Hello,

We supply equipment to builders of machining cells, who fit it into their own lines. Several of them still deburr cast aluminium engine blocks by hand. We want a floor-mounted six-axis deburring robot, with a milling spindle and a face cutter, that they can set into a cell. We need 150 a year.

It has to carry 200 kg at the tool flange, spindle included, with the centre of gravity up to 200 mm in front of the flange. It must reach 2,400 mm from its turning axis to the wrist centre, and work all the way round with no blind sector. The three main axes should reach 75°/s and the wrist axes 90°/s. The wrist goes in between clamps, so it may be 360 mm wide at most. Arm and spindle together must stay under 1,500 kg for the cranes. If the power fails, every axis must hold.

The foot stands on our floor plates, 1,100 mm square, with M24 anchors. The tool flange follows ISO 9409-1-160-6-M10. The spindle takes our 200 mm face cutters on HSK-A63 arbors. Our cabinet stands beside the robot and supplies 400 V three-phase, about 22 kW for the six axes. The cell builders bring the spindle's power, water and air along the arm themselves, and need places to fix those lines.

The halls run from 10 to 45 °C, and wet aluminium chips fly at the wrist all shift.

Each robot also comes with a stand for one V8 block of 45 kg, for the acceptance cut. One deck lies level, and the block is located by two master holes for 16 mm pins, 200 mm apart in its pan face.

You build robots and have your own foundry and machine shop. We know that your moulds take no more than twelve chills, and that you don't grind gear teeth.

Regards

# The design

**What 200 kg at 2.4 m asks**

The payload weighs 1,962 N. With the arm level and stretched, its centre lies 2.46 m from the shoulder (1,050 + 1,000 + 210 + 200 mm), which is 4,830 N m. With the arm's own weight I estimate 9,500 N m at the shoulder and 3,400 N m at the elbow. Cutting is the smaller load: the spindle's 55 N m peak at a 0.1 m radius is 550 N, or 1,320 N m about A1 at full reach with the tool pointing down.

**Reach and the place of the motors**

The shoulder stands 350 mm in front of A1, the link arm is 1,050 mm long and the forearm 1,000 mm with a 45 mm drop. Together they reach 2,401 mm.

Motors in the wrist would make the drive train short. But three motors of 14 kg, moved 1.34 m forward, add 42 × 9.81 × 1.34 = 550 N m to the elbow. That makes 3,950 N m against the reducer's 3,700. So they stand behind the elbow, where they also balance the forearm.

**Taking half the weight off the shoulder**

Without help, A2 would have to hold 9,500 N m, and its reducer is rated at 7,000. A gas cylinder would be lighter, but it loses pressure and needs refilling. I take three nested steel springs in a barrel. They pull 37 kN with the link arm level, on a lever of 0.132 m, which gives 4,900 N m. That leaves 4,600 for the drive. The barrel swings on needle bearings between two cheeks of the column, and its rod runs in two lined bushes.

**More than a full turn at the base**

A fixed stop as wide as the 40 mm dog, at 342 mm radius, would cost 13° of the circle. Instead the dog pushes a loose block along a channel, and A1 turns 185° each way.

A motor on the A1 axis would cut into the inner cheek of the counterbalance. It stands 129 mm to the left and drives through a spur pair of 38 and 48 teeth. The pinion runs at 18 m/s (114 mm × π × 50 rev/s), which calls for ground flanks, so both gears are bought.

**A narrow wrist with no wires in it**

Three nested shafts run through the forearm. The outer one turns A4. The other two reach A5 and A6 through spiral mitre gears and toothed belts under a side cover. The A5 reducer sits on the far side, and a ball bearing in the side plate carries the near side. Over cover and cap the wrist is 162 + 159 = 321 mm wide.

The wrist has no wiring of its own for chips and coolant to reach, and lip seals close its gear rooms at the shafts. The shafts are located at the wrist and float at the rear: over 1.0 m and 35 °C, aluminium grows 0.4 mm more than steel.

**Drives against loads**

All six axes have cycloidal reducers, and servomotors that turn at 3,000 rpm.

- A1: 4,600 N m rated and 13,000 peak, against 1,320 from cutting. Acceleration uses the rest.
- A2: 5,570 rated against 4,600 with the whole arm level. With the link arm at 45° and the forearm level, the springs give only about 22 kN × 0.115 m = 2,500 of 7,700 N m. The 5,200 left set the ratio. With 213, as on A3, the rating would be 5,050, or 3% too little. With 235 it is 5,050 × 235 / 213 = 5,570, and the peak is 14,500. The motor gives 28 × 235 = 6,580 before losses.
- A3: 3,700 rated against 3,400.
- A4 and A5: 1,200 rated, which, like A6's 700, the drawn reducers don't give yet. The payload asks 1,962 × 0.41 = 800.
- A6: 700 rated, which holds the payload up to 0.36 m off the axis.

At 18,000°/s of motor speed, A2 turns at 18,000 / 235 = 76°/s, A3 at 18,000 / 213 = 84 and A1 at 86. The slowest wrist axis, A4, makes 100.

A1's own bearings carry an estimated 11.7 kN m of tilt at rest, against 15 allowed, and 21.6 in a stop, against 30. For an estimated 49 kN m at the floor, eight M24 anchors on a 470 mm radius take at most about 26 kN each.

**Iron below, light alloy above**

At 150 a year, dies for castings of this size don't pay for themselves in use, while sand moulds with cores give closed, hollow shapes. Base, column and link arm are ductile iron, for stiffness. The link arm is a box about 230 mm square at its waist with 12 mm walls, and A2's peak of 14,500 N m puts only about 20 MPa on that section. Forearm, wrist castings and spindle box are aluminium A356, because their weight loads the axes below; the barrel is A356 too. Reducer and bearing seats are milled or turned.

Lids and hatches are laser-cut sheet. Drive shafts are turned from 42CrMo4. Reducers, motors, gears, bearings, belts and the spindle are bought; two pulleys that house bearings are made here.

**Spindle and stand**

A bought 12 kW water-cooled spindle with an HSK-A63 seat hangs in a cast box under the tool flange. Box, spindle and sockets are built on the bench and go on as one unit with four screws. The block's stand is a foot, a square post and a bent nest with two 16 mm pins, welded and anchored to the floor. An M12 screw pulls a steel clamp down, whose toe reaches into a bore of the lower bank and presses the block onto the nest, well below the level deck.

**Cables and oil**

Motor and data cables plug into two boxes behind the base. The harness is free for 1,760 mm between its clamps in base and column, mostly in a loop inside the base, for 830 mm over A2 and for 1,500 mm over A3. It ends at the elbow motors. Link arm and forearm have M8 threads for the cell builder's own lines. A1's oil drains through a hose to a plug at the foot.

**Building it and keeping it running**

The base is anchored, then the A1 reducer, column, link arm, counterbalance and forearm follow. Two M8 rods hold the springs compressed while the counterbalance is fitted. The wrist is built on a bench with its long shafts and bolted on, and the wrist motors with their belts go in from behind. The upper and lower wrist motors slide 2.5 mm each way to tighten their belts, which are reached through a hatch. A gauge cartridge on each axis finds zero. For lifting, the arm is folded and hangs from three M16 points on the column.

**Against the brief**

- Payload 200 kg, spindle included: not shown yet for A2 and A3, as the estimates above come within a tenth of their ratings. The arm's weights and their centres have to be added up. Missed at the wrist: 1,200 and 700 N m are more than stock reducers of 190 and 164 mm give, and I kept those sizes for a slim wrist. It needs larger reducers that their maker rates for these torques. Whether the fork takes them within the 39 mm of free width has to be worked out, and so has their extra weight: by estimate A2 has only 370 N m to spare, and A3 300. The 70 kg of spindle, box and cutter on top of the 200 kg would ask more than 4,300 N m of A3, over its rating.
- Reach 2,400 mm: met, 2,401.
- All the way round: met, ±185°.
- Speeds: met by the gearing, with 76°/s at the slowest main axis and 100 at the slowest wrist axis. To be tested with the full payload: lifting it at 76°/s asks up to 5,200 N m × 1.33 rad/s = 6.9 kW of A2's 5 kW motor, for a second or two. Its torque curve must first show the 22 N m that this takes at 3,000 rpm.
- Wrist width 360 mm: 321 as drawn; the larger reducers must still keep within 360.
- Mass 1,500 kg: not certain. The pieces add up to an estimated 1,418 kg, only 82 under it, before the larger wrist reducers. Their extra weight must be counted in, and the first robot must be weighed.
- Holding without power: every motor has a spring-applied brake. A2's must hold 5,200 / 235 = 22 N m and A3's 3,400 / 213 = 16, which the maker has to confirm; to be tested under full load.
- Floor plate: met, the foot is 1,000 mm across with M24 anchors. The connector boxes with their sockets overhang the plate by about 36 mm, before the plugs.
- Tool flange, HSK-A63 and 200 mm cutter: met, with six M10 threads on a 160 mm circle, a 100 mm centring bore, and spindle, arbor and cutter bought to size.
- Supply: 400 V is met. The six motors' ratings add up to 3 × 5 + 3 × 2.4 = 22.2 kW of output, over the 22 kW if all pull at once. The draw over a working cycle is to be worked out, then measured.
- Fixing points for the spindle's lines: met, four M8 threads each on link arm and forearm.
- 10 to 45 °C and wet chips: growth is allowed for, with 2 mm of slide in A6's spline against 0.4; sealing is to be tested. Servomotors are usually rated up to 40 °C, so I need their torque at 45 from the maker.
- Stand for the V8 block: met, with a level deck, two pins 200 mm apart and a clamp. The spindle's peak push along the block gives 550 N × 0.30 m = 165 N m about the nest, and its weight alone holds 441 N × 0.135 m = 60. The clamp presses 77 mm from the nest's nearer end, so it needs (165 − 60) / 0.077 = 1,360 N. Across the block it presses 50 mm inside the edge and needs (165 − 70) / 0.05 = 1,900. Its screw, tightened to 30 N m, pulls about 12,500 N, of which the toe gets 35 / 103, or 4,200.
- No gear grinding: met, all gears are bought. 150 a year: open until the hours in foundry and machine shop are added up. Twelve chills: to be tested. Even with all twelve, forearm and barrel may keep small shrink holes, up to 5 cm³ by estimate. First castings must be cut open. The thick spots need feeders or thinner sections, above all in the barrel, which holds the springs' 37 kN.

Two weak spots remain. Near the ends of A1 and A3 the harness flexes as on about 5 diameters of its thickest cable, where 7.5 is usual, so it needs a life test. As it carries 400 V, both loops must also be widened to 7.5 diameters; the room for that has to be worked out. And the arm's stiffness under the cutter isn't worked out here; surface and path accuracy must be measured.

The model that follows doesn't have three changes yet: the larger wrist reducers, the mended forearm and barrel castings, and the wider cable loops. They hold up its release.

design.py (build123d, millimetres) builds the pieces and their assembly, and ends with product, the parts list, where each made piece names the folder of its shop programs. Its other words: bodies: what moves as one, the first standing still; joins: how the copies of a body hold; joints: a tree, each at 0 in the pose drawn; loops: pins that close a linkage; couples: gears, screws, belts and cables; followers: pushed along until they touch; springs: their two ends; order: each copy with the way it comes from, and how far; show: about six seconds of the product at work; stands: false if it is held, hung or bolted down; mounted: what a wall, door or bench holds; pushed: stays until it is moved on; carries: the load of its use; yearly: how many are made in a year; spec: the ratings, loads, sizes and flows of such a product; drives: what moves each axis; tools: tool points with their payload; harnesses: wires and cables with their ends, holds and runs, cut to length; tolerances: datums, sizes and fits that matter, by piece. Part 1 of 5:

FILE: design.py
"""Six-axis deburring robot, 200 kg at 2,400 mm, with a milling spindle and a face cutter."""

import math
from collections import defaultdict, namedtuple

from build123d import *


UP, DOWN, LEFT, RIGHT, FRONT, BACK = (0, 0, 1), (0, 0, -1), (0, 1, 0), (0, -1, 0), (1, 0, 0), (-1, 0, 0)
ORIGIN, CUT, COMMON = (0, 0, 0), Mode.SUBTRACT, Mode.INTERSECT
PITCH = {3: 0.5, 4: 0.7, 5: 0.8, 6: 1, 8: 1.25, 10: 1.5, 12: 1.75, 16: 2, 20: 2.5, 24: 3}
CLEARANCE = {3: 3.4, 4: 4.5, 5: 5.5, 6: 6.6, 8: 9, 10: 11, 12: 13.5, 16: 17.5, 20: 22}
HEAD = {3: 5.5, 4: 7, 5: 8.5, 6: 10, 8: 13, 10: 16, 12: 18, 16: 24, 20: 30}
HEX_KEY = {3: 2.5, 4: 3, 5: 4, 6: 5, 8: 6, 10: 8, 12: 10, 16: 14, 20: 17}
STOCK, LEAD_IN, CLAMP_HOLE = 3, 0.5, 10
EASY_PLAY, PLAY, LIGHT_PRESS, PRESS, HARD_PRESS = 0.14, 0.04, 0.011, 0.015, 0.06  # fits, on the diameter
PUSH = 0.005  # an h5 journal, under needles or in a ring that is pushed on by hand, is so much under its nominal size
PLUG_PITCH = 1.5  # of oil plugs to DIN 908, drain unions, and cable glands to EN 60423
ROOM = EASY_PLAY - PLAY  # a large milled seat is so much over its nominal size
RAMP = (1.1, 3)  # the 20 degree lead-in for an O-ring, wide and deep, to ISO 3601-2


# ---------------------------------------------------------------- Machined features

def facing(origin, axis=UP, x=None):
    """The plane at origin that looks along axis."""
    axis = Vector(axis).normalized()
    x = Vector(x or (LEFT if abs(axis.X) > 0.7 else FRONT))
    return Plane(origin, x - axis * x.dot(axis), axis)


def polar(radius, angle):
    return radius * math.cos(math.radians(angle)), radius * math.sin(math.radians(angle))


def circle_of(d, count, start=0):
    return [polar(d / 2, start + 360 * k / count) for k in range(count)]


def corners_of(width, height, x=0, y=0):
    return [(x + i * width / 2, y + j * height / 2) for i, j in ((1, 1), (-1, 1), (-1, -1), (1, -1))]


def radial(radius, angle, y, x=0, z=0):
    """A plane that looks outward from an axis along y; its x runs with the angle."""
    (c, s), (u, v) = polar(1, angle), polar(radius, angle)
    return facing((x + u, y, z + v), (c, 0, s), (-s, 0, c))


def tangent(radius, angle, y, way, x=0, z=0):
    """A plane that looks along the circle, with (1) or against (-1) the angle."""
    spoke = radial(radius, angle, y, x, z)
    return facing(spoke.origin, spoke.x_dir * way, LEFT)


def reverse(plane):
    return Plane(plane.origin, plane.x_dir, -plane.z_dir)


CENTRE = [(0, 0)]
# A round recess whose floor is the plane; inner is the opening in that floor; a fit has a lead-in, or a ramp for an O-ring.
Seat = namedtuple("Seat", "plane d height inner fit ramp", defaults=(STOCK, 0, False, False))
# The groove for a circlip that lies on the plane, in a bore of that size.
Groove = namedtuple("Groove", "plane bore")
# A cast pad, faced down to the plane.
Flat = namedtuple("Flat", "plane width height")
# Holes down from the plane; kind: through, blind, flat (counterbore), reamed, dowel, tapped, tapped through, notch; fine: a fine thread's pitch.
Holes = namedtuple("Holes", "plane points d depth kind fine", defaults=("through", 0))
BLIND_KINDS = ("blind", "dowel", "tapped", "notch")


class Bolts(namedtuple("Bolts", "plane points m length grip")):
    """Socket screws whose heads bear on the plane and clamp a thickness of grip."""

    def clear(self):
        return Holes(self.plane, self.points, CLEARANCE[self.m], self.grip)

    def sunk(self, depth):
        return Holes(self.plane.offset(depth), self.points, math.ceil(HEAD[self.m] * 1.07), depth, "flat")

    def tapped(self, through=0):
        depth = through or math.ceil(self.length - self.grip + 2 * PITCH[self.m])
        return Holes(self.plane.offset(-self.grip), self.points, self.m, depth, "tapped through" if through else "tapped")


# ---------------------------------------------------------------- Axes and pose

A2_X, A2_Z, LINK, FOREARM, DROP, FLANGE = 350, 750, 1050, 1000, 45, 210
POSE = {"A1": 0, "A2": -77, "A3": 71.7, "A4": 0, "A5": 95.3, "A6": 14}
RANGE = {"A1": (-185, 185), "A2": (-146, 0), "A3": (-119, 155), "A4": (-350, 350), "A5": (-125, 125), "A6": (-350, 350)}
ON_FLOOR = Rot(0, 0, -90)  # the robot's own x is its reach
IN_BASE = Location()
IN_LINK = Pos(A2_X, 0, A2_Z) * Rot(0, POSE["A2"] + 90, 0)
IN_ARM = IN_LINK * Pos(0, 0, LINK) * Rot(0, POSE["A3"] - 90, 0)
IN_FORK = IN_ARM * Pos(FOREARM, 0, -DROP)
IN_SWING = IN_FORK * Rot(0, POSE["A5"] - 90, 0)
IN_TOOL = IN_SWING * Pos(0, 0, -FLANGE) * Rot(0, 0, POSE["A6"])

# ---------------------------------------------------------------- Bought drives

# Cycloidal reducers; depths run from the carrier's face. Each bolt circle holds its axis's peak torque by friction
Reducer = namedtuple("Reducer", "name rated d body hub bore length nose flange_top flange_seat "
                                "case_circle case_count case_m case_screw hub_circle hub_group hub_m hub_thread")
MAIN = Reducer("Main", 7000, 395, 340, 280, 50, 150, 14, 80, 112, 368, 16, 12, 50, 250, (-24, 0, 24), 16, 32)
ELBOW = Reducer("Elbow", 3700, 290, 240, 190, 36, 115, 10, 70, 95, 266, 16, 10, 40, 150, range(0, 120, 15), 12, 25)
WRIST = Reducer("Wrist", 1200, 190, 156, 120, 52, 66, 6, 18, 36, 174, 12, 8, 30, 92, range(0, 120, 24), 10, 19)
HAND = Reducer("Hand", 700, 164, 134, 104, 36, 58, 6, 18, 34, 150, 16, 6, 25, 74, range(0, 120, 24), 8, 17)
# The large reducers run in oil behind an O-ring, squeezed 20%; those of the wrist are closed and greased for life
IN_OIL, CORD, CORD_GROOVE, CORD_DROP = (MAIN, ELBOW), 3, (4, 2.35), 7

# Servomotors with IEC 60072 flanges FF215 and FF165; sockets: heights of power and resolver
Motor = namedtuple("Motor", "name rating side length notch flange plate spigot circle m screw shaft reach key sockets kg")
LARGE = Motor("Large", "5 kW, 28 Nm at standstill", 170, 222, 22, 190, 16, 180, 215, 12, 35, 32, 50, (10, 3), (70, 110), 27)
SMALL = Motor("Small", "2.4 kW, 10 Nm at standstill", 140, 205, 22, 140, 14, 130, 165, 10, 30, 32, 58, (10, 3), (110, 160), 14)
SPIGOT_HEIGHT, SOCKET_HEIGHT, ROTOR_SHOULDER, ROTOR_THREAD = 4, 20, 6, (12, 28)
MOTOR_HUB_BORE = LARGE.shaft + PLAY  # F7 on the k6 shaft end: a hub is pushed on by hand, and no force passes the motor's bearings
MOTOR_SHIFT = 2.5  # each way, in the slots of a small motor's flange, to fit and tighten its belt

# Bore, outside, width, and where the two rings part
BEARINGS = {"6005": (25, 47, 12, 36), "6006": (30, 55, 13, 42), "6202": (15, 35, 11, 25), "6805": (25, 37, 7, 31), "6912": (60, 85, 13, 70),
            "6902": (15, 28, 7, 24), "NA4909": (45, 68, 23, 54)}
NARROWER = {"NA4909": 0.5}  # its outer ring is so much narrower at each side
SEATS = {name: outside - PRESS for name, (_, outside, _, _) in BEARINGS.items()} | {"NA4909": 67.96}  # N7; P6 stays tight in the warm forearm
# The fits take 11 to 19 microns of a bearing's clearance, so it is C3. Both rings of the 6006 turn under the belts' pull: both are tight,
# which takes 22, and a sleeve presses them in together
CLEARANCE_GROUP = dict.fromkeys(BEARINGS, "C3") | {"6006": "C4"}
JOURNAL_6912 = BEARINGS["6912"][0] + PRESS  # k5
# By the shaft's size: DIN 6885-1 on 15, the low form DIN 6885-3 on the others
Key = namedtuple("Key", "width height length sunk")
KEYS = {15: Key(5, 5, 16, 3), 25: Key(8, 5, 20, 3.1), 30: Key(8, 5, 20, 3.1), 45: Key(14, 6, 32, 4)}
# DIN 471 on shafts, DIN 472 in bores, and a crescent ring, which goes on from the side; slot is the groove's width
Circlip = namedtuple("Circlip", "kind groove thickness slot rim")
CIRCLIPS = {15: Circlip("DIN 471", 14.3, 1, 1.1, 2.2), 25: Circlip("DIN 471", 23.9, 1.2, 1.3, 3), 30: Circlip("DIN 471", 28.6, 1.5, 1.6, 3.5),
            47: Circlip("DIN 472", 49.5, 1.75, 1.85, -4.4), 55: Circlip("DIN 472", 58, 2, 2.15, -5), 68: Circlip("DIN 472", 71, 2.5, 2.65, -6.1),
            "H15": Circlip("crescent", 13.2, 1, 1.1, 2.4)}
# A zeroing cartridge's pin finds a 90 degree notch in the next link, GAUGE_REACH under its seat, with A2 at -90, A3 at 90 and the rest at 0
GAUGE_REACH, GAUGE_LUG, NOTCH_D = 21, 17, 5


def case_bolts(size, plane):
    return Bolts(plane.offset(-size.flange_top), circle_of(size.case_circle, size.case_count, 180 / size.case_count),
                 size.case_m, size.case_screw, size.flange_seat - size.flange_top)


def hub_points(size):
    return [polar(size.hub_circle / 2, post + turn) for post in (0, 120, 240) for turn in size.hub_group]


def hub_bolts(size, plane, length, grip):
    return Bolts(plane.offset(grip), hub_points(size), size.hub_m, length, grip)


def case_seat(size, plane, face_d, height=STOCK, inner=0):
    """The face, centring bore and tapped holes for a reducer's case."""
    floor = size.length + 3
    return [Seat(plane.offset(-size.flange_seat), face_d, height, size.body),
            Seat(plane.offset(-floor), size.body + ROOM, floor - size.flange_seat, inner, True, size in IN_OIL), case_bolts(size, plane).tapped()]


def motor_bolts(size, plane):
    return Bolts(plane.offset(size.plate), circle_of(size.circle, 4, 45), size.m, size.screw, size.plate)


def clamp_bolts(plane):
    return Bolts(plane.offset(CLAMP_HEIGHT), [(0, -CLAMP_PITCH / 2), (0, CLAMP_PITCH / 2)], 6, 60, CLAMP_HEIGHT)


def earth_hole(plane, through=0):
    return Holes(plane, CENTRE, 6, through or 12, "tapped through" if through else "tapped")


def port(plane, depth):
    """The M12 x 1.5 hole of an oil plug or a drain union."""
    return Holes(plane, CENTRE, 12, depth, "tapped through", PLUG_PITCH)


def long_port(plane, depth):
    """The same in a thick wall: tapped for the plug, and drilled on at the core's size."""
    return [Holes(plane, CENTRE, 12, 14, "tapped", PLUG_PITCH), Holes(plane, CENTRE, 12 - PLUG_PITCH, depth)]


def gauge_hole(seat, depth=GAUGE_LUG):
    return Holes(seat, CENTRE, 8, depth, "tapped through")


def notch(seat, frame=Location()):
    """The notch for the cartridge on that seat; frame: where the cartridge's link then lies, seen from the notch's link."""
    return Holes(Plane(frame * seat.offset(-GAUGE_REACH).location), CENTRE, 2, 2, "notch")


def slanted(radius, angle, z, rise):
    """A plane that looks outward from the z axis, and upward by rise; its x runs against the angle."""
    out, up = polar(1, rise)
    return facing((*polar(radius, angle), z), (*polar(out, angle), up), (*polar(1, angle - 90), 0))


# ---------------------------------------------------------------- Base

BASE_R, FOOT_HEIGHT, CONE_FOOT_R, CONE_TOP_R, BASE_HEIGHT, BASE_WALL = 500, 114, 438, 386, 320, 12
BASE_FLOOR, PEDESTAL_R, PEDESTAL_ROOT = 22, 204, 36  # floor and pedestal thicken where they meet, for 49 kN m of tilt
POCKET_WIDTH, NOTCH_WIDTH, POCKET_FLOOR, POCKET_ANGLES, ANCHOR_R = 200, 64, 37, (45, 135, 225, 315), 470
A1_FACE = facing((0, 0, 372), UP, RIGHT)
PEDESTAL_TOP = A1_FACE.origin.Z - MAIN.flange_seat
STOP_R, CHANNEL_R, CHANNEL_FLOOR, CHANNEL_ANGLE, SLIDER_ANGLE = 342, (316, 368), 262, 25.5, 7
SLIDER_WIDTH, SLIDER_HEIGHT, STOP_PLATE, LIP_R, LIP_Z = 51, 64, 15, 355, 327  # 1 of play between the milled channel and the column's milled lip
STOP_BOLTS = Bolts(Plane.XY.offset(8), [(-14, 0), (14, 0)], 6, 25, 8)
DOG_D, DOG_SOCKET, DOG_REACH, DOG_SUNK = 40, 60, 37, 10
BASE_CLAMPS = [polar(320, way * angle) for angle in (25, 70, 115) for way in (1, -1)]  # drains, which also hold the casting on the mill
BOX_TILT, BOX_PITCH, BOX_SIZE, BOX_DEPTH, BOX_WALL, BOX_WINDOW, LID = 15, 264, (250, 150), 112, 6, 124, 3
BOX_PAD = facing((-441, 0, 117), radial(1, 180 - BOX_TILT, 0).z_dir)
DATA_BOX, POWER_BOX = (BOX_PAD.shift_origin(BOX_PAD.origin + Vector(0, way * BOX_PITCH / 2, 0)) for way in (1, -1))
BOX_BOLTS = Bolts(Plane.XY.offset(BOX_WALL), corners_of(170, 90), 6, 16, BOX_WALL)
LID_BOLTS = Bolts(Plane.XY.offset(BOX_DEPTH + LID), corners_of(228, 128), 5, 12, LID)
INLET_BOLTS = Bolts(Plane.XY.offset(BOX_DEPTH + LID + 5), corners_of(130, 32), 4, 12, 5)  # size 24 B bulkhead housing
INLET_MODULES = [16 * k - 40 for k in range(6)]  # one for each motor
INLET_WINDOW, DATA_SOCKET_X, SOCKET_HOLE, SOCKET_PITCH = (112, 36), 88, 20, 28
BOARD_SIZE, BOARD_X, BOARD_HOLES, SPACER_LENGTH, BOARD_THICKNESS = (150, 100), -22, [*corners_of(140, 90), (22, -28), (22, 28)], 10, 1.6
RESOLVER_HEADERS, DATA_HEADER = dict(zip(POSE, [(x - BOARD_X, y) for x in (-14, 14) for y in (-15, 0, 15)])), (62, 0)
CLAMP_HEIGHT, CLAMP_PITCH, CLAMP_WIDTH = 51, 52, 30  # DIN 3015 block clamp
CLAMP_ANGLE = 135
BASE_CLAMP = slanted(320, CLAMP_ANGLE, 86, 50).offset(-CLAMP_HEIGHT / 2)  # its screws look at the hatch
HATCH, HATCH_SIZE, HATCH_WINDOW = slanted(421, 125, 205, 14), (250, 160), (200, 116)  # for laying the harness's loop
HATCH_BOLTS = Bolts(Plane.XY.offset(LID), corners_of(224, 134), 6, 12, LID)
A1_GAUGE = facing((*polar(407, 100), BASE_HEIGHT + GAUGE_REACH), UP, (*polar(1, 100), 0))
BOX_GROMMET_D, EARTH_X, EARTH_COLLAR = 64, 80, 10
EARTH_SEAT = POWER_BOX.shift_origin(POWER_BOX.from_local_coords((EARTH_X, 0)))
# A hose leads A1's oil from the sump to a plug in an anchor pocket; it is filled and vented at the column's plug
BASE_SUMP, BASE_PLUG, PLUG_BOSS = facing((0, 0, PEDESTAL_TOP - 56), DOWN), slanted(CONE_FOOT_R + 4, POCKET_ANGLES[2], 70, 0), 26
BASE_CUTS = [
    Seat(facing(ORIGIN, DOWN), 2 * BASE_R + 70, inner=2 * (CONE_FOOT_R - BASE_WALL)),
    *case_seat(MAIN, A1_FACE, 2 * PEDESTAL_R + 10),
    Holes(Plane.XY.offset(POCKET_FLOOR), [polar(ANCHOR_R, a + b) for a in POCKET_ANGLES for b in (-7, 7)], 26, POCKET_FLOOR),  # M24 anchors
    Holes(Plane.XY.offset(POCKET_FLOOR), circle_of(2 * ANCHOR_R, 2, 45), 20, POCKET_FLOOR, "reamed")]
BASE_JIG = [*(BOX_BOLTS._replace(plane=box.offset(BOX_WALL)).tapped(BASE_WALL) for box in (DATA_BOX, POWER_BOX)),
            clamp_bolts(BASE_CLAMP).tapped(), port(BASE_SUMP, 15), port(BASE_PLUG, PLUG_BOSS), earth_hole(EARTH_SEAT, BASE_WALL),
            HATCH_BOLTS._replace(plane=HATCH.offset(LID)).tapped(), notch(A1_GAUGE)]

# ---------------------------------------------------------------- Column

SKIRT_R, SKIRT_Z, DECK_R, DECK_Z, COLUMN_WALL = 464, (324, 332), 385, 422, 14
DRUM_R, DRUM_Y, DRUM_MOUTH_R = 233, (44, 195, 233), 192
LUG_R, LUG_Y, LUG_ANGLES, BUFFER_R = (196, 240), -17, (-29, 58), 221
DRUM_COLLAR = (191, 199)  # covers the screws of the A2 reducer's case
BUFFER_D, BUFFER_HEIGHT, BUFFER_Y = 40, 28, 8
NECK = [(400, 376, 292, 278), (470, 408, 352, 268), (540, 468, 440, 244), (610, 528, 520, 206)]  # z, near x, far x, far y
NECK_BACK = 124
FLANK = [(48, 840), (68, 790), (88, 700), (108, 630), (128, 590), (148, 565), (168, 550), (184, 545)]  # angle, top
FLANK_R = 296
# The flank ends in a swelling of the drum's lip, which runs out toward the crown: angle about A2, radius, y
LIP_SWELL = [(108, 206, 228), (130, 226, 244), (152, 230, 274), (175, 230, 284)]
TRUNNION_X, TRUNNION_Z, TRUNNION_D, BALANCER_Y = -350, 625, 40, -235
BRACKET_Y, WEB_Y, WEB_BOSS_Y = (-445, -404), (-40, -15), -66
BRACKET = [(-168, 326), (140, 326), (140, 333), (-60, 385, 260), (-158, 490), (-345, 708, 8), (-405, 708, 8), (-450, 490, 6),
           (-516, 490, 4), (-516, 441, 4), (-440, 426, 20), (-168, 436, 6)]
APRON = [(-160, 409), (-160, 421), (-380, 421), (-420, 419, 3), (-420, 407, 3)]
# Behind the cheek, a knee under the apron's edge leads the counterbalance's pull into the cheek's foot
KNEE, KNEE_Y = [(-160, 336), (-160, 415), (-250, 415), (-250, 409), (-168, 384, 40), (-168, 336)], (BRACKET_Y[1] - 20, BRACKET_Y[1] + 20)
WEB = [(-378, 412), (190, 412), (190, 470, 20), (70, 600, 60), (-230, 600, 60), (-315, 680, 30), (-378, 680, 20)]
SPUR_MODULE, PINION_TEETH, WHEEL_TEETH, SPUR_WIDTH, SPUR_Z, BACKLASH = 3, 38, 48, 26, 379, 0.12
A1_MOTOR = facing((0, SPUR_MODULE * (PINION_TEETH + WHEEL_TEETH) / 2, 446), UP, BACK)
# The pinion slides onto its key. An end screw and its washer, sunk in it, clamp its hub against the rotor's shoulder
PINION_DROP, PINION_HUB, PINION_RECESS = A1_MOTOR.origin.Z - SPUR_Z, 64, (46, 16)
A2_FACE, A2_MOTOR = facing((A2_X, 50, A2_Z), LEFT), facing((A2_X, 85, A2_Z), LEFT, BACK)
A1_HUB_BOLTS, A2_HUB_BOLTS = hub_bolts(MAIN, A1_FACE, 50, 24), hub_bolts(MAIN, A2_FACE, 40, 14)
# One hub screw lies close to the drum: a flute lets screw and driver down, and its seat is faced from behind
DRUM_FLUTE = A1_HUB_BOLTS.points[4]
OPEN_BOLTS, FLUTED_BOLT = (A1_HUB_BOLTS._replace(points=points) for points in (A1_HUB_BOLTS.points[5:] + A1_HUB_BOLTS.points[:4], [DRUM_FLUTE]))
A2_BUFFERS = [tangent(BUFFER_R, angle, BUFFER_Y, way, A2_X, A2_Z) for angle, way in zip(LUG_ANGLES, (-1, 1))]
DOG_SEAT, DOG_BOSS = facing((STOP_R, 0, LIP_Z), DOWN), 76
DOG_BOLT = Bolts(DOG_SEAT.offset(DOG_REACH - DOG_SUNK), CENTRE, 8, 100, DOG_SOCKET + DOG_REACH - DOG_SUNK)
SLOT, SLOT_SIZE = facing((-232, 70, DECK_Z), UP), (64, 100)  # the harness rises here
SLOT_BOLTS = Bolts(SLOT.offset(LID), [(0, -62), (0, 62)], 6, 12, LID)
WEB_CLAMP = facing((-170, WEB_Y[1], 570), LEFT, (1, 0, 2))
DRUM_CLAMP = Plane(radial(DRUM_R + 10, 152, 155, A2_X, A2_Z).location * Rot(0, 0, -15))  # turned toward the link arm
COLUMN_EARTH = facing((-80, WEB_Y[1], 575), LEFT, UP)
COLUMN_PLUG = facing((-45, 10, DECK_Z))
A2_GAUGE_ANGLE, A2_GAUGE_LUG = 173, 12
A2_GAUGE = facing(radial(BUFFER_R, A2_GAUGE_ANGLE, DRUM_Y[0] - GAUGE_REACH).origin, RIGHT)  # on the link arm
SKIRT_CLAMPS = [polar(440, a) for a in (-12, 75, 90, 120, 135, 150, 165, 180)]  # drains, which also hold the casting on the mill
OUTER_TRUNNION = facing((TRUNNION_X, BRACKET_Y[0], TRUNNION_Z), RIGHT)
INNER_TRUNNION = facing((TRUNNION_X, WEB_Y[1], TRUNNION_Z), LEFT)
# The folded robot hangs from a spreader on three M16 swivel hoist rings: one in the cheek's front hole, one behind the drum's crown
# and one on the flank
DRUM_HOIST, FLANK_HOIST, HOIST_SEAT, HOIST_THREAD = facing((215, 140, 929)), facing((*polar(318, 128), 596)), 44, (16, 24)
COLUMN_CUTS = [
    Seat(reverse(A1_FACE), MAIN.hub + ROOM, 9, 156, True), Seat(reverse(A1_FACE.offset(36)), 156, 36),
    Seat(facing((0, 0, LIP_Z), DOWN), 2 * CHANNEL_R[1] + 28, inner=2 * STOP_R - DOG_BOSS), Seat(DOG_SEAT.offset(-DOG_SOCKET), DOG_D, DOG_SOCKET, 0, True),
    Flat(A1_MOTOR, LARGE.flange, LARGE.flange), Seat(A1_MOTOR.offset(-5), LARGE.spigot + ROOM, 5, 126, True),
    Seat(A1_MOTOR.offset(-PINION_DROP - 3), 126, PINION_DROP - 2), OPEN_BOLTS.sunk(A1_MOTOR.origin.Z - OPEN_BOLTS.plane.origin.Z),
    OPEN_BOLTS.clear(), motor_bolts(LARGE, A1_MOTOR).tapped(),
    Seat(reverse(A2_FACE), MAIN.hub + ROOM, A2_FACE.origin.Y - DRUM_Y[0], 60, True),
    Seat(A2_MOTOR, 286, inner=60), Seat(A2_MOTOR.offset(-5), LARGE.spigot + ROOM, 5, 60, True),
    A2_HUB_BOLTS.sunk(21), A2_HUB_BOLTS.clear(), motor_bolts(LARGE, A2_MOTOR).tapped()]
TRUNNION_CUTS = [Holes(OUTER_TRUNNION, CENTRE, TRUNNION_D, BRACKET_Y[1] - BRACKET_Y[0], "reamed"),
                 Holes(INNER_TRUNNION, CENTRE, TRUNNION_D, WEB_Y[1] - WEB_BOSS_Y, "reamed")]
COLUMN_JIG = [Holes(OUTER_TRUNNION, [(0, -160), (150, -160)], *HOIST_THREAD, "tapped"),
              *(Holes(seat, CENTRE, *HOIST_THREAD, "tapped") for seat in (DRUM_HOIST, FLANK_HOIST)),
              *(Holes(seat, CENTRE, 8, 15, "tapped") for seat in A2_BUFFERS), SLOT_BOLTS.tapped(COLUMN_WALL),
              *(clamp_bolts(seat).tapped() for seat in (WEB_CLAMP, DRUM_CLAMP)), port(COLUMN_PLUG, COLUMN_WALL), notch(A2_GAUGE, Pos(A2_X, 0, A2_Z)),
              gauge_hole(A1_GAUGE), DOG_BOLT.tapped(), earth_hole(COLUMN_EARTH)]

# ---------------------------------------------------------------- Link arm, about A2

LINK_WIDTHS = [(10, 202), (170, 160), (300, 131), (500, 117), (700, 116), (850, 123), (970, 140)]  # z, half width
LINK_OUTER = [(-326, -90), (-331, 20), (-343, 150), (-362, 320), (-371, 500), (-358, 720), (-333, 880), (-292, 1050), (-252, 1210)]  # y, z
LINK_INNER = [(-106, -90), (-116, 145), (-130, 400), (-165, 820), (-203, 1210)]
HEAD_R, HEAD_POCKET_Z, HEAD_POCKET_Y, LINK_WALL, LINK_EDGE, POCKET_RIM = 147, 885, -220, 12, 16, 6
HEAD_POCKET = [(-145, LINK + 124, 123), (-98, HEAD_POCKET_Z, 28), (98, HEAD_POCKET_Z, 28), (145, LINK + 124, 123)]
HUB_R, HUB_Y, ELBOW_HUB_R, FOOT_HALF = 207, (-222, -130), 144, 206
HUB_RIM_R, HUB_RIM_Y = 205, LUG_Y - 4  # the hub's skirt covers the reducer's flange, and runs up to the drum's collar
PIN_X, PIN_Z, PIN_D, PIN_NOSE, PIN_LENGTH, PIN_SUNK, EYE_WIDTH, EYE_R = -135, -15, 40, 36, 170, 10, 66, 38
A2_CASE, A3_CASE = facing((0, A2_FACE.origin.Y, 0), LEFT), facing((0, -60, LINK), LEFT)
PIN_SEAT = facing((PIN_X, -331, PIN_Z), RIGHT)  # under a cap, the rod pin is greased and pulled from outside
A3_GAUGE = facing(radial(172, 160, -176, z=LINK).origin, RIGHT, radial(1, 160, 0).z_dir)
BUFFER_SWEEP = math.degrees(math.atan2(BUFFER_HEIGHT, BUFFER_R - BUFFER_D / 2))
A2_DOGS = [(LUG_ANGLES[0] - BUFFER_SWEEP + RANGE["A2"][0] + 90, -1), (LUG_ANGLES[1] + BUFFER_SWEEP + RANGE["A2"][1] + 90, 1)]  # face, way
A3_STOP_R, A3_STOP_Y, A3_STOP_ANGLE, A3_STOP_SPREAD = 232, -135, 13, 16
A3_SWEEP = A3_STOP_SPREAD + math.degrees(math.atan2(BUFFER_HEIGHT, A3_STOP_R - BUFFER_D / 2))
A3_DOGS = [(A3_STOP_ANGLE - A3_SWEEP + 90 - RANGE["A3"][1], -1), (A3_STOP_ANGLE + A3_SWEEP + 90 - RANGE["A3"][0], 1)]
A2_DOG_ANGLE, A3_DOG_ANGLE = 12, 10
A2_DOG = [(203, -84), (234, -34), (234, 18, 6), (203, 18)]  # it stands on the skirt, and sees 170 MPa at the peak torque
LINK_BOSSES, LINK_BOSS_Y = corners_of(150, 135, 0, 415), -382  # for a dress pack
LINK_PADS = [(120, -362), (815, -367)]  # z, face
LINK_CLAMPS = [facing((-60, -114, 380), (0.1, 1, 0.3), (1, -1, 3)), facing((-70, -124, 495), (0.05, 1, -0.1), (-1, 0, 2))]
LINK_EARTH = facing((45, -128, 440), LEFT, BACK)
LINK_WINDOWS = [(30, 280), (0, 680)]  # core holes
# Each gear case has two spot-faced ports, to fill or vent it and to drain it: A2 with the link arm leaning back, A3 with it level.
# Three lead into cast wells that pass the reducer's case; A3's drain goes through the floor. Seat and length
LINK_PORTS = [*((facing((-174, -97.5, z), BACK), 54) for z in (130, -130)), (facing((-HEAD_R - 2, -198, LINK), BACK), 34),
              (facing((96, HEAD_POCKET_Y + STOCK, LINK), RIGHT), 39)]
LINK_PLUGS, PORT_BOSS = [seat for seat, _ in LINK_PORTS], 26
OIL_WELLS, WELL_WIDTH, WELL_LENGTH = [*((radial(182, angle, -98), 20) for angle in (135, 225)), (radial(118, 180, -190, z=LINK), 36)], 36, 42  # outer wall, depth
SKIRT_DEPTH = HUB_RIM_Y - A2_CASE.origin.Y + MAIN.flange_seat
LINK_CUTS = [*case_seat(MAIN, A2_CASE, MAIN.d + 2, SKIRT_DEPTH), *case_seat(ELBOW, A3_CASE, ELBOW.d + 10), *(Seat(seat, PORT_BOSS + 2) for seat in LINK_PLUGS)]
LINK_JIG = [Holes(PIN_SEAT, CENTRE, PIN_D, BALANCER_Y - PIN_SEAT.origin.Y, "reamed"), Holes(PIN_SEAT, CENTRE, PIN_NOSE, PIN_SUNK + PIN_LENGTH, "dowel"),
            Holes(facing((0, LINK_BOSS_Y, 0), RIGHT), LINK_BOSSES, 8, 12, "tapped"),
            *(clamp_bolts(seat).tapped() for seat in LINK_CLAMPS), *(holes for size in LINK_PORTS for holes in long_port(*size)), earth_hole(LINK_EARTH),
            gauge_hole(A2_GAUGE, A2_GAUGE_LUG), gauge_hole(A3_GAUGE)]

# ---------------------------------------------------------------- Counterbalance, along its rod from the trunnions

ROD_PIN = (IN_LINK * Pos(PIN_X, BALANCER_Y, PIN_Z)).position
TRUNNION = Vector(TRUNNION_X, BALANCER_Y, TRUNNION_Z)
ROD_REACH = (ROD_PIN - TRUNNION).length
IN_BARREL = facing(TRUNNION, ROD_PIN - TRUNNION, LEFT).location
IN_ROD = IN_BARREL * Pos(0, 0, ROD_REACH)
BARREL_FLATS, BAND_FLATS, BARREL_CORNER, BARREL_Z, BAND_WIDTH = 300, 318, 35, (-200, 390), 90
BARREL_WALL, BARREL_END, TRUNNION_BOSS, TRUNNION_PAD, TRUNNION_LENGTH = 9, 30, (136, 166), (120, 86), 67.8
# Bore, outside and width. The trunnions' seats are blind, and the pins' ends hold the barrel between two thrust washers
PIVOT_BEARING, PIVOT_SEAL, THRUST_WASHER, BUSH = (40, 50, 20), (40, 50, 4), (28, 48, 1.5), (40, 44, 30)
NEEDLE_PLAY = 0.03  # F6 under the needles
# Diameter, from and to, from the tip: the raceways are h5, and only what lies in a casting has a press size
PINS = {"Trunnion pin": [(TRUNNION_D - PUSH, -TRUNNION_LENGTH, -42), (TRUNNION_D + HARD_PRESS, -40, 0)],
        "Rod pin": [(PIN_NOSE + HARD_PRESS, -PIN_LENGTH, -120.5), (PIN_D - PUSH, -120.5, -51), (PIN_D + HARD_PRESS, -49, 0)]}
PIVOT_DEPTH = PIVOT_BEARING[2] + PIVOT_SEAL[2]
TRUNNION_DEPTH = PIVOT_DEPTH + THRUST_WASHER[2]
ROD_D, ROD_LENGTH, ROD_THREAD, STUD_LENGTH, EYE_NECK, PLATE_D, PLATE_THICKNESS = 40, 650, 20, 60, 80, 256, 22
# By these the rod is tightened on its stud to 100 kN, so that the joint never opens
ROD_FLATS = [Flat(facing((way * 18, 0, ROD_LENGTH - 60), (way, 0, 0)), ROD_D, 24) for way in (1, -1)]
# A steel tube, pressed into a boss of the front wall, guides the rod in two bushes 316 apart; they take 1 MPa from its overhang
GUIDE_D, GUIDE_BORE, GUIDE_LENGTH, GUIDE_SEAT, GUIDE_BOSS = 60, 42, 350, (56, 56), 104
# Wire, outside, coils, step of its two seats. Together they pull 14 kN at dead centre and 37 kN, 4,900 N m, with the link arm level
SPRINGS = {"Outer spring": (30, 260, 8, 0), "Middle spring": (22, 192, 11, 6), "Inner spring": (16, 140, 15, 12)}
SPRING_STEPS = [(PLATE_D / 2, 0), (99, 0), (99, 6), (73, 6), (73, 12), (53, 12)]  # centre the springs, on the rod's plate and on the front seat
SPRING_FREE, SEAT_THICKNESS, FRONT_WALL = 604, 6, BARREL_Z[1] - BARREL_END
SPRING_SEAT = FRONT_WALL - SEAT_THICKNESS
SPRING_LENGTH = SPRING_SEAT - (ROD_REACH - EYE_NECK - ROD_LENGTH)
BARREL_BOLTS = Bolts(facing((0, 0, BARREL_Z[0] - LID), DOWN), circle_of(312, 6, 30), 6, 16, LID)
SEAT_BOLTS = Bolts(Plane.XY.offset(FRONT_WALL + 17), circle_of(126, 2, 90), 6, 25, 17)  # keep the front seat in place
BARREL_PIVOTS, BARREL_NOSE = [facing((way * TRUNNION_BOSS[1], 0, 0), (way, 0, 0)) for way in (1, -1)], facing((0, 0, BARREL_Z[1]))
BARREL_CUTS = [Seat(facing((0, 0, BARREL_Z[0]), DOWN), 344, inner=270),
               *(cut for face in BARREL_PIVOTS for cut in (Flat(face, *TRUNNION_PAD), Seat(face.offset(-TRUNNION_DEPTH), PIVOT_BEARING[1] - PRESS, TRUNNION_DEPTH, 0, True))),
               Seat(BARREL_NOSE.offset(-GUIDE_SEAT[1] - 1), GUIDE_SEAT[0], GUIDE_SEAT[1] + 1, 0, True),
               SEAT_BOLTS.sunk(BARREL_END - SEAT_BOLTS.grip), SEAT_BOLTS.clear()]
BARREL_VENTS = circle_of(80, 2)  # two M8 rods through these hold the spring plate while the unit is fitted or changed

# ---------------------------------------------------------------- Forearm, about A3

ARM_BACK, ARM_FRONT, TUBE_R, ARM_WALL = -235, 500, 116, 11
ARM_ROWS = [(-238, -78, 78, -280, 190, 7), (-145, -81, 81, -276, 190, 5), (-52, -86, 86, -260, 184, 3.6),  # x, y, y, z, z, fullness
            (40, -94, 94, -230, 168, 2.8), (133, -103, 103, -198, 143, 2.4), (225, -110, 110, -176, 114, 2.1),
            (318, -114, 114, -165, 89, 2), (410, -116, 116, -161, 75, 2), (503, -116, 116, -161, 71, 2)]
A3_FACE, A3_MOTOR = facing((0, A3_CASE.origin.Y, 0), LEFT), facing((0, 97, 0), LEFT, DOWN)
A3_HUB_BOLTS, A3_SPOT_FACE, A3_OPENING = hub_bolts(ELBOW, A3_FACE, 40, 20), 2, 175
# Hard rings spread the hub screws' heads over the light alloy, at 150 MPa at most: reducer, inside, outside
PRESSURE_RINGS = {"Elbow pressure ring": (ELBOW, 126, 171), "Wrist pressure ring": (WRIST, 70, 111)}
A3_RING_SEAT = Seat(A3_HUB_BOLTS.plane.offset(-LID), 172, LID + A3_SPOT_FACE, 60)
COLLAR = [(0, -40), (158, -40), (158, -76, 3), (150, -78), (150, -90, 3), (141, -92), (141, -117), (0, -117)]
MOTOR_PITCH, MOTOR_ROOM = 160, {"A4": 2 * MOTOR_SHIFT, "A5": 2 * MOTOR_SHIFT, "A6": ROOM}
WRIST_MOTORS = {axis: facing((ARM_BACK, 0, -DROP + step * MOTOR_PITCH), BACK) for axis, step in (("A4", 1), ("A5", -1), ("A6", 0))}
BULKHEAD_X, BULKHEAD_HOLE = (-148, -111), 58
BULKHEAD_CLAMPS = circle_of(100, 4, 45)  # vents, through which four tie rods hold the casting upright while its ends are cut
TUBE_BEARING = facing((-117, 0, -DROP), BACK)  # its needles let the forearm grow more than the tubes
TUBE_SHOULDER, TUBE_CLIP = (TUBE_BEARING.offset(z) for z in (NARROWER["NA4909"], BEARINGS["NA4909"][2] - NARROWER["NA4909"]))  # hold its outer ring
BELT_HATCH, BELT_HATCH_SIZE, BELT_WINDOW = facing((-188, 88, -DROP), LEFT), (84, 310), (52, 270)  # for fitting and gauging the motor belts
BELT_HATCH_BOLTS = Bolts(Plane.XY.offset(LID), [(x, y) for x in (-34, 34) for y in (-140, 0, 140)], 5, 12, LID)
ARM_PADS = [facing((-168, 0, 203)), facing((236, 0, 160))]
A3_BUFFERS = [tangent(A3_STOP_R, A3_STOP_ANGLE + way * A3_STOP_SPREAD, A3_STOP_Y, way) for way in (-1, 1)]
ARM_CLAMP = facing((-185, -10, -284), DOWN, (*polar(1, 25), 0))
ARM_LUG, ARM_LUG_X = [(-108, -304, 6), (-56, -300, 8), (-56, -228), (-108, -228, 24)], (-96, -60)  # y, z
ARM_LUG_SEAT = facing((ARM_LUG_X[1] + 4, -84, -262), FRONT)
ARM_EARTH = facing((-120, 84, -185), LEFT, DOWN)
A3_NOTCH = notch(A3_GAUGE, Pos(0, 0, -LINK))
ARM_NOSE = facing((ARM_FRONT, 0, -DROP), FRONT)
HOUSING_LENGTH, HOUSING_PILOT = 160, 180
HOUSING_BOLTS = Bolts(Plane.XY.offset(84), [polar(105, a + b) for a in (90, 270) for b in (-22.5, -7.5, 7.5, 22.5)], 8, 100, 84)
HOUSING_DOWELS = Holes(facing(ORIGIN, DOWN), [(103, 0)], 12, 12, "dowel")  # the pilot centres; one pin clocks, and takes the torque of A4
ARM_CUTS = [
    Seat(reverse(A3_FACE), ELBOW.hub + ROOM, 6, 60, True),
    Flat(A3_MOTOR, LARGE.flange + 10, LARGE.flange + 10), Seat(A3_MOTOR.offset(-5), LARGE.spigot + ROOM, 5, A3_OPENING, True),
    A3_HUB_BOLTS.clear(), motor_bolts(LARGE, A3_MOTOR).tapped(),
    Flat(BELT_HATCH, *BELT_HATCH_SIZE), BELT_HATCH_BOLTS._replace(plane=BELT_HATCH.offset(LID)).tapped(),
    Flat(WRIST_MOTORS["A6"], 160, 474), *(Seat(seat.offset(-5), SMALL.spigot + MOTOR_ROOM[axis], 5, 120, True) for axis, seat in WRIST_MOTORS.items()),
    *(motor_bolts(SMALL, seat).tapped() for seat in WRIST_MOTORS.values()),
    Seat(TUBE_SHOULDER, SEATS["NA4909"], TUBE_SHOULDER.origin.X - BULKHEAD_X[0], BULKHEAD_HOLE, True), Groove(TUBE_CLIP, 68),
    Seat(ARM_NOSE, 2 * TUBE_R + 12, inner=HOUSING_PILOT), Seat(ARM_NOSE.offset(-7), HOUSING_PILOT, 7, 168, True),
    HOUSING_BOLTS._replace(plane=ARM_NOSE.offset(HOUSING_BOLTS.grip)).tapped(), HOUSING_DOWELS._replace(plane=ARM_NOSE)]
ARM_JIG = [*(Holes(seat, CENTRE, 8, 15, "tapped") for seat in A3_BUFFERS), clamp_bolts(ARM_CLAMP).tapped(), A3_NOTCH, earth_hole(ARM_EARTH, 20),
           *(Holes(pad, [(0, -36), (0, 36)], 8, 14, "tapped") for pad in ARM_PADS)]  # for the holders of the cell's dress pack

# ---------------------------------------------------------------- Wrist, about its centre

A4_FACE, A5_FACE, A6_FACE = facing((-388, 0, 0), BACK), facing((0, 102, 0), LEFT), facing((0, 0, -190), DOWN)
HUB_WALL = 20
A4_HUB_BOLTS, A5_HUB_BOLTS = (hub_bolts(WRIST, face, 40, HUB_WALL + LID) for face in (A4_FACE, A5_FACE))
FORK_ROWS = [(-355, -95, 95, -95, 95, 2), (-305, -95, 97, -94, 94, 2.1), (-255, -92, 108, -90, 90, 2.8),
             (-205, -90, 119, -87, 87, 3.8), (-155, -90, 124, -87, 87, 5), (-105, -90, 125, -89, 89, 7), (-55, -90, 124, -92, 92, 9)]
NEAR_Y, FAR_Y, FAR_R, CROTCH = -88, (98, 126), 98, 102
PLATE_Y, PLATE_BOSS_Y, COVER_Y, COVER_R, COVER_BACK, COVER_EDGE = -102, -44, -162, 80, -291, 12
COVER_OUTLINE = [(COVER_BACK, -COVER_R, 26), (COVER_R, -COVER_R, COVER_R - 1), (COVER_R, COVER_R, COVER_R - 1), (COVER_BACK, COVER_R, 26)]
COVER_ROOM, COVER_ROOM_Y = [(-283, -58, 30), (62, -58, 57), (62, 58, 57), (-283, 58, 30)], -156
COVER_PANEL = [(x, z, 6) for x, z in corners_of(175, 76, -135)]
CROSS_X = {"A5": -250, "A6": -178}  # the cross shafts
GEAR_ROOM, GEAR_ROOM_BACK = [(-284, -36, 8), (-143, -36, 35), (-143, 36, 35), (-284, 36, 8)], -290  # the side plate seals round its mouth
PLATE_BOSS_SIZE, PLATE_BOSS_X = (134, 66), sum(CROSS_X.values()) / 2
PLATE_BOSS = [(x, z, 32) for x, z in corners_of(*PLATE_BOSS_SIZE, PLATE_BOSS_X)]
PLATE_BOLTS = Bolts(facing((0, PLATE_Y, 0), RIGHT), corners_of(66, 96, -222), 10, 30, NEAR_Y - PLATE_Y)
PLATE_DOWELS = Holes(facing((0, NEAR_Y, 0), RIGHT), [(-222, -50), (-222, 50)], 12, 12, "dowel")
SUPPORT = facing((0, PLATE_Y + 2, 0), LEFT)  # the shoulder of the ball bearing that carries the swing housing's near side
SUPPORT_DEPTH, JOURNAL_Y = NEAR_Y - SUPPORT.origin.Y, SUPPORT.origin.Y + BEARINGS["6912"][2]
COVER_BOLTS = Bolts(facing((0, PLATE_Y - 40, 0), RIGHT), [(x, z) for x in (-250, -130, -10) for z in (-65, 65)], 5, 50, 40)
# Toothed, flanged rollers run inside the two side belts and lift one strand; their eccentric hubs are drawn at half travel
ROLLER_HUB, ROLLER_THROW, ROLLER_POST, ROLLER_GRIP, ROLLER_LIFT = 30, 5, 26, 12, {"A5": 22.4, "A6": 19}
ROLLERS = {"A5": facing((CROSS_X["A5"] / 2 - ROLLER_THROW, PLATE_Y - ROLLER_POST, ROLLER_LIFT["A5"]), RIGHT, FRONT),
           "A6": facing((CROSS_X["A6"] / 2 + ROLLER_THROW, PLATE_Y, ROLLER_LIFT["A6"]), RIGHT, BACK)}
ROLLER_BOLTS = {axis: Bolts(ROLLERS[axis].offset(ROLLER_GRIP), CENTRE, 8, length, ROLLER_GRIP + post) for axis, length, post in (("A5", 50, ROLLER_POST), ("A6", 25, 0))}
# The carrier of the A6 pinion's two bearings reaches in through the fork's far wall. They stand 33 apart; the 6202 next to the gear
# takes 820 N at the rated torque, for 5,000 h at full speed, and about half its static rating at the peak
CARRIER, CARRIER_D, CARRIER_FLANGE, CARRIER_REACH, CARRIER_HEAD, CARRIER_END = facing((CROSS_X["A6"] - 65, 0, 0), LEFT), 58, 88, 108, 42, -19.5
CARRIER_BOLTS = Bolts(Plane.XY.offset(CARRIER_REACH + 8), circle_of(74, 4, 45), 6, 20, 8)
CARRIER_FACES = {name: facing((way * CARRIER_HEAD / 2, 0, 0), (way, 0, 0), UP) for name, way in (("6202", 1), ("6902", -1))}
PINION_SPACER = CARRIER_HEAD - sum(BEARINGS[name][2] for name in CARRIER_FACES)  # between the inner rings; its belly keeps it in line for the shaft
CARRIER_STEP = Flat(facing((-12.5, 0, CARRIER_END + 2), DOWN), 39, CARRIER_D + 20)  # clears the end of A5's cross shaft
# Lip seals close both gear rooms at every shaft: bore, outside, width
CROSS_SEAL, TUBE_SEAL, HAND_SEAL, INNER_SEAL = (30, 40, 7), (30, 47, 7), (25, 47, 7), (15, 21, 3)
FORK_BEARING, HAND_BEARINGS = facing((CROSS_X["A5"] + PLATE_BOSS_Y, 0, 0), BACK), [facing((0, 0, z), DOWN) for z in (-58, -96)]
CAP_SEAT, CAP_R, CAP_HEIGHT = facing((0, FAR_Y[1], 0), LEFT), 86, 33
CAP_BOLTS = Bolts(Plane.XY.offset(20), circle_of(144, 3), 5, 30, 20)
SWING_R, HAND_R, HAND_FLAT, HAND_Z, HAND_LIP = 112, 96, 86, (-175, -100), -161
SWING_DRUM = [(0, -105), (34, -105), (34, -85), (66, -85, 4), (66, -62, 4), (SWING_R, -8, 8), (SWING_R, 95), (0, 95)]
PAD_D, PAD_HEIGHT = 32, CROTCH - HAND_R
A5_BUFFERS = [reverse(tangent(150, way * RANGE["A5"][1], 0, way).offset(CROTCH)) for way in (1, -1)]
FORK_PLUG, SWING_PLUG = facing((-255, 20, -92), DOWN), radial(SWING_R - 8, 170, 14)
A4_GAUGE, A5_GAUGE, A6_GAUGE = facing((-347, TUBE_R, 0), LEFT), facing((-104.5, 116, 0), LEFT), slanted(97.5, 135, -179.5, 45).offset(GAUGE_REACH)


def cross_seats(x, inner):
    """A cross shaft's two bearings stand against shoulders from either side, with its seal between them."""
    return [Seat(facing((x, PLATE_BOSS_Y - 12, 0), LEFT), SEATS["6005"], 12, inner, True), Seat(facing((x, PLATE_Y + 12, 0), RIGHT), SEATS["6005"], 12, inner, True),
            Seat(facing((x, PLATE_Y + 21, 0), RIGHT), CROSS_SEAL[1], 9, inner, True)]

FORK_CUTS = [
    *case_seat(WRIST, A4_FACE, WRIST.d + 12, inner=47), Seat(FORK_BEARING, SEATS["6005"], 25, 36, True), Seat(FORK_BEARING.offset(-5), 43, 5, 36),
    Groove(FORK_BEARING.offset(12), 47), Flat(facing((-206, NEAR_Y, 0), RIGHT), 172, 164), PLATE_BOLTS.tapped(), PLATE_DOWELS,
    Seat(reverse(A5_FACE), WRIST.hub + ROOM, A5_FACE.origin.Y - FAR_Y[0], 0, True),
    Seat(CAP_SEAT, 2 * FAR_R + 8), Seat(CAP_SEAT.offset(-4), 124, 4, 0, True), A5_HUB_BOLTS.clear(),
    CAP_BOLTS._replace(plane=CAP_SEAT.offset(CAP_BOLTS.grip)).tapped(), Holes(A5_GAUGE.offset(13), CENTRE, 20, 13, "flat"),
    Seat(CARRIER.offset(CARRIER_REACH), CARRIER_FLANGE + 2, 14), Seat(CARRIER.offset(CARRIER_REACH - 24), CARRIER_D, 24, 0, True),
    CARRIER_BOLTS._replace(plane=CARRIER.offset(CARRIER_REACH + CARRIER_BOLTS.grip)).tapped()]
FORK_JIG = [*(Holes(seat, CENTRE, 6, 10, "tapped") for seat in A5_BUFFERS), port(FORK_PLUG, 34), notch(A4_GAUGE), gauge_hole(A5_GAUGE, 18)]
SWING_CUTS = [
    *case_seat(WRIST, A5_FACE, WRIST.d + 4, 29, 136), Seat(facing((0, PLATE_Y, 0), RIGHT), 80, inner=37), *cross_seats(0, 37),
    *case_seat(HAND, A6_FACE, HAND.d + 1, 19, 47), Seat(HAND_BEARINGS[0], SEATS["6005"], 71, 40, True), Groove(HAND_BEARINGS[1].offset(12), 47)]
SWING_JIG = [port(SWING_PLUG, 16), notch(A5_GAUGE, Rot(0, 90, 0)), gauge_hole(A6_GAUGE, 19)]
SIDE_PLATE_CUTS = [
    *(cut for x in CROSS_X.values() for cut in (*cross_seats(x, 0), Seat(facing((x, PLATE_Y + 20, 0), LEFT), 37, 26))),
    Seat(SUPPORT, SEATS["6912"], SUPPORT_DEPTH, 0, True), Seat(facing((0, PLATE_Y - 0.5, 0), LEFT), 79, 2.5)]
CARRIER_SEATS = {name: Seat(face.offset(-BEARINGS[name][2]), SEATS[name], BEARINGS[name][2], 0, True) for name, face in CARRIER_FACES.items()}
CARRIER_CUTS = [*(Flat(face, 70, CARRIER_D + 20) for face in CARRIER_FACES.values()), *CARRIER_SEATS.values(), CARRIER_STEP,
                Seat(CARRIER_SEATS["6202"].plane.offset(-1.5), 30, 1.5), Holes(CARRIER_FACES["6202"], CENTRE, 25, CARRIER_HEAD)]
SIDE_PLATE_JIG = [
    PLATE_BOLTS.clear(), *(bolts.tapped(NEAR_Y - PLATE_Y) for bolts in (COVER_BOLTS, *ROLLER_BOLTS.values())),
    Holes(PLATE_BOLTS.plane, PLATE_DOWELS.points, PLATE_DOWELS.d, NEAR_Y - PLATE_Y, "reamed")]

# Wrist drive train
# A mitre gear lies between two shims, a shoulder and a circlip; the shims are paired to set its mesh.
MITRE_MODULE, MITRE_TEETH, MITRE_FACE, MITRE_FRONT, MITRE_BACK, SHIM, SHAFT_END = 3, 20, 11, 22, 43.5, 0.5, 18.5
SHIMS = {15: 21, 25: 35}  # DIN 988
BELT_PITCH, BELT_WIDTH, BELT_BACK, PULLEY_TEETH, BIG_PULLEY_TEETH = 8, 20, 2.2, 22, 32
GROOVE_R, GROOVE_DEPTH, GROOVE_FLARE, GROOVE_TIP_R = 2.7, 3.6, 10, 0.9  # HTD 8M, ISO 13050
PULLEY_LENGTH, PULLEY_TRACK, SPACER_TUBE, MOTOR_SPACER, END_WASHER = 23, (2, 23), 26, 24, (13, 44, 4)
BIG_PULLEY_HUB, MIDDLE_PULLEY_HUB, MOTOR_PULLEY_HUB, BIG_PULLEY_FLOOR = 33, 6, 7, 5
HUB_NOSE_D, HUB_NOSE = 53, 4  # the tube pulley bears on the needle bearing's inner ring only, and clears the circlip of the outer
SLEEVE_BEARING = PULLEY_LENGTH + CIRCLIPS[25].slot - PLATE_Y  # on the sleeve's end, it carries the swing pulley
STEADY, STEADY_DEPTH = (15, 21, 16), 240  # a needle bearing so far inside the middle tube lifts the inner shaft's whirl to 5,500 rpm
SPLINE_MODULE, SPLINE_ANGLE = 1, 25  # side fit after ISO 4156, with the hob's flank angle and depth; the sockets are ordered to suit
INNER_SHAFT_D, INNER_HUB_BORE = 15 - PUSH, 14.98  # it is pushed through its three bearings; its gear and its stub are bored P7, and warmed on
STUB_JOINT, STUB_PIN = (970, 1000), (5, 18)  # the inner shaft's splined end is pressed and pinned on
SWING_SHAFT_BOLT = Bolts(A5_FACE.offset(-12), CENTRE, 5, 30, 20)  # draws the swing input shaft home in its reducer


def neck(d):
    """The hob's run-out behind a spline of size d."""
    return d - 4.6 * SPLINE_MODULE


# Lengths run from the apex of the shaft's mitre gear, the wrist's centre or the A4 reducer's face.
# steps: diameter, end; keys: diameter, middle; clips: diameter, the face that it holds, the side that it lies on; spline: which step; hard: from, to
Shaft = namedtuple("Shaft", "bore start steps keys clips spline hard")
GEAR_KEY, GEAR_CLIP, CROSS_STEPS = (MITRE_FRONT + MITRE_BACK) / 2, (MITRE_FRONT - SHIM, -1), [(25, 56), (30, 90)]


def cross_shaft(bore, pulley, end, *journal):
    return Shaft(bore, SHAFT_END, [*CROSS_STEPS, (25, end), *journal], [(25, GEAR_KEY), (25, pulley + PULLEY_LENGTH / 2)],
                 [(25, *GEAR_CLIP), (25, pulley + PULLEY_LENGTH, 1)], None, (74, 90))


SHAFTS = {
    "Outer drive tube": Shaft(32, -30, [(40, 0), (neck(40), 18), (48, 729), (45, 787)], [(45, 769)], [], 0, None),
    "Middle drive tube": Shaft(17, SHAFT_END, [(25, 56), (30, 974)], [(25, GEAR_KEY), (30, 957)], [(25, *GEAR_CLIP), (30, 928, -1), (30, 970, 1)], None, (56, 72)),
    "Inner drive shaft": Shaft(0, SHAFT_END, [(INNER_SHAFT_D, STUB_JOINT[1])], [(15, GEAR_KEY)],
                               [(15, *GEAR_CLIP), ("H15", MITRE_BACK + SHIM + CARRIER_HEAD, 1)], None, (89, 840)),
    "Splined stub": Shaft(0, STUB_JOINT[0], [(20, 1039), (neck(15), 1055), (15, 1076)], [], [], 2, None),
    "Short cross shaft": cross_shaft(0, -PLATE_Y, 128), "Long cross shaft": cross_shaft(0, SPACER_TUBE - PLATE_Y, 154),
    "Hand sleeve": cross_shaft(16, -PLATE_Y, PULLEY_LENGTH - PLATE_Y, (25 - PUSH, 133.5)),
    "Swing input shaft": Shaft(0, -70, [(15, -40), (neck(15), -28), (15, 154)], [(15, 142)], [(15, 151, 1)], 0, (12, 28)),
    "Hand input shaft": Shaft(0, SHAFT_END, [(25, 44), (30, 58), (25, 120), (neck(25), 132), (25, 160)], [(25, GEAR_KEY)],
                              [(25, *GEAR_CLIP), (25, 108, 1)], 4, (110, 120))}

# ---------------------------------------------------------------- Tool, from the flange's face

FLANGE_R, FLANGE_HEIGHT, FLANGE_BORE, FLANGE_CIRCLE = 100, 33, 100, 160  # ISO 9409-1-160-6-M10
A6_HUB = facing((0, 0, FLANGE + A6_FACE.origin.Z), DOWN)
A6_HUB_BOLTS = hub_bolts(HAND, A6_HUB, 25, 12)
ADAPTER_R, ADAPTER_NECK_R, ADAPTER_Z, TOP_PLATE_Z, TOP_FILLET, TOP_EDGE = 97, 66, -43, (-53, -67), 10, 3
FLANGE_BOLTS = Bolts(facing((0, 0, -8), DOWN), circle_of(FLANGE_CIRCLE, 6, 30), 10, 30, 8)
FLANGE_DOWEL = [(FLANGE_CIRCLE / 2, 0)]
CASE_SIDE, CASE_CORNER, CASE_BOTTOM, CASE_WALL = 200, 10, -285, 8
# Box, spindle and sockets are built on a bench, and go onto the top plate's spigot as one; the four screws for that are reached
# through the spindle flange's corner holes, which also drain the box
SPIGOT_SIDE, SPIGOT_Z, CASE_ROOF, DRAIN_D, SPINDLE_PILOT = 184, -77, 10, 16, 188
NECK_BOLTS = Bolts(facing((0, 0, SPIGOT_Z), DOWN), circle_of(106, 6), 10, 50, ADAPTER_Z - SPIGOT_Z)
CASE_BOLTS = Bolts(facing((0, 0, SPIGOT_Z - CASE_ROOF), DOWN), corners_of(162, 162), 8, 25, CASE_ROOF)
SPINDLE_BOLTS = Bolts(facing((0, 0, CASE_BOTTOM - 6), DOWN), corners_of(180, 126) + corners_of(126, 180), 8, 25, 6)
SPINDLE_R, SPINDLE_Z, NOSE_Z, GAUGE_Z = 102, -580, -625, -658
BLOCK_SEAT, BLOCK_SIZE, BLOCK_DEPTH, BLOCK_ROOM, BLOCK_WALL = facing((CASE_SIDE / 2, 0, -240), FRONT), (104, 60), 62, (86, 42), 4
BLOCK_BOLTS = Bolts(Plane.XY.offset(BLOCK_DEPTH - 9), corners_of(92, 49), 4, 60, BLOCK_DEPTH - 9)
# Each lead's place in the block, its socket's size and its gland's thread and bore; the glands, which keep the block dry
LEADS = {"Spindle": (19, 23, 20, 12), "Signal": (-27, 12, 12, 6.5)}
# The sockets' flanges lie behind the block's wall, on four bright screws each: pitch of the screws, barrel, its height over the wall, pins
BLOCK_SOCKETS, SOCKET_FLANGE = {"Spindle": (31, 28, 18, 6), "Signal": (23, 16, 3, 8)}, 4
GLAND_HEIGHT, NIPPLE_HEIGHT, UNION_REACH, UNION_Z, UNION_PAD = 20, 14, 10, -172, 4
# A bulkhead union has a collet and a socket for the hose at each end, and each of the spindle's nipples has one
HOSE_D, HOSE_BORE, BULKHEAD_THREAD, BULKHEAD_ENDS, BULKHEAD_SOCKET, NIPPLE_FLOOR = 8, 6, (16, 1), (-26, 9), 15, 2
# Each line's union in the box's wall, and its nipple on the spindle
LINES = {name: (facing((i * (CASE_SIDE / 2 + UNION_PAD), 13 * j, UNION_Z), (i, 0, 0)), (12 * i, 76 * j))
         for name, i, j in (("Water in", 1, -1), ("Water out", 1, 1), ("Release air", -1, -1), ("Sealing air", -1, 1))}
HOLDER_Z, HOLDER_FLANGE, CUTTER_Z, CUTTER_R, CUTTER_WEB, INSERTS = -748, 28, -811, 97, 32, 12
INSERT_SIZE, INSERT_THICKNESS, INSERT_RELIEF, INSERT_PROUD = (12.7, 20), 4.76, math.tan(math.radians(11)), 1  # APFT 200408, ISO 1832
# ISO 6462 form C: a 60 spigot, four screws, and two drive keys that take the torque; inner and outer radius, width, height
CUTTER_BOLTS = Bolts(facing((0, 0, HOLDER_Z - CUTTER_WEB), DOWN), circle_of(101.6, 4, 45), 16, 50, CUTTER_WEB)
DRIVE_KEY, HOLDER_THREAD, INSERT_THREAD = (29, 58, 25.4, 12.5), 22, (5, 9)
# A right-hand cutter. Each seat leans back by the axial rake, and is turned so that the insert's lower edge rises from its outer corner
# by the minor clearance; the flank under that edge keeps 5 degrees
AXIAL_RAKE, MINOR_CLEARANCE, INSERT_CENTRE = 6, 2, (CUTTER_R - 4.5, 0, CUTTER_Z - INSERT_PROUD + INSERT_SIZE[1] / 2 + 0.6)
# The chip room before each insert: height, and its floor's radius at the insert and where it runs out
GULLET, GULLET_LENGTH = [(0, 85, 88), (22, 85, 88), (44, 92, 98)], (3.6, 42)
# HSK-A63, ISO 12164-1: 48.01 across at 6.3 from the flange, 1 in 10; two drive slots of unequal depth
HSK_GAUGE, HSK_LENGTH, HSK_FLANGE, SLOT_WIDTH, DRIVE_SLOTS = (48.01, 6.3), 32, 26, 12.54, {1: 6, -1: 10}
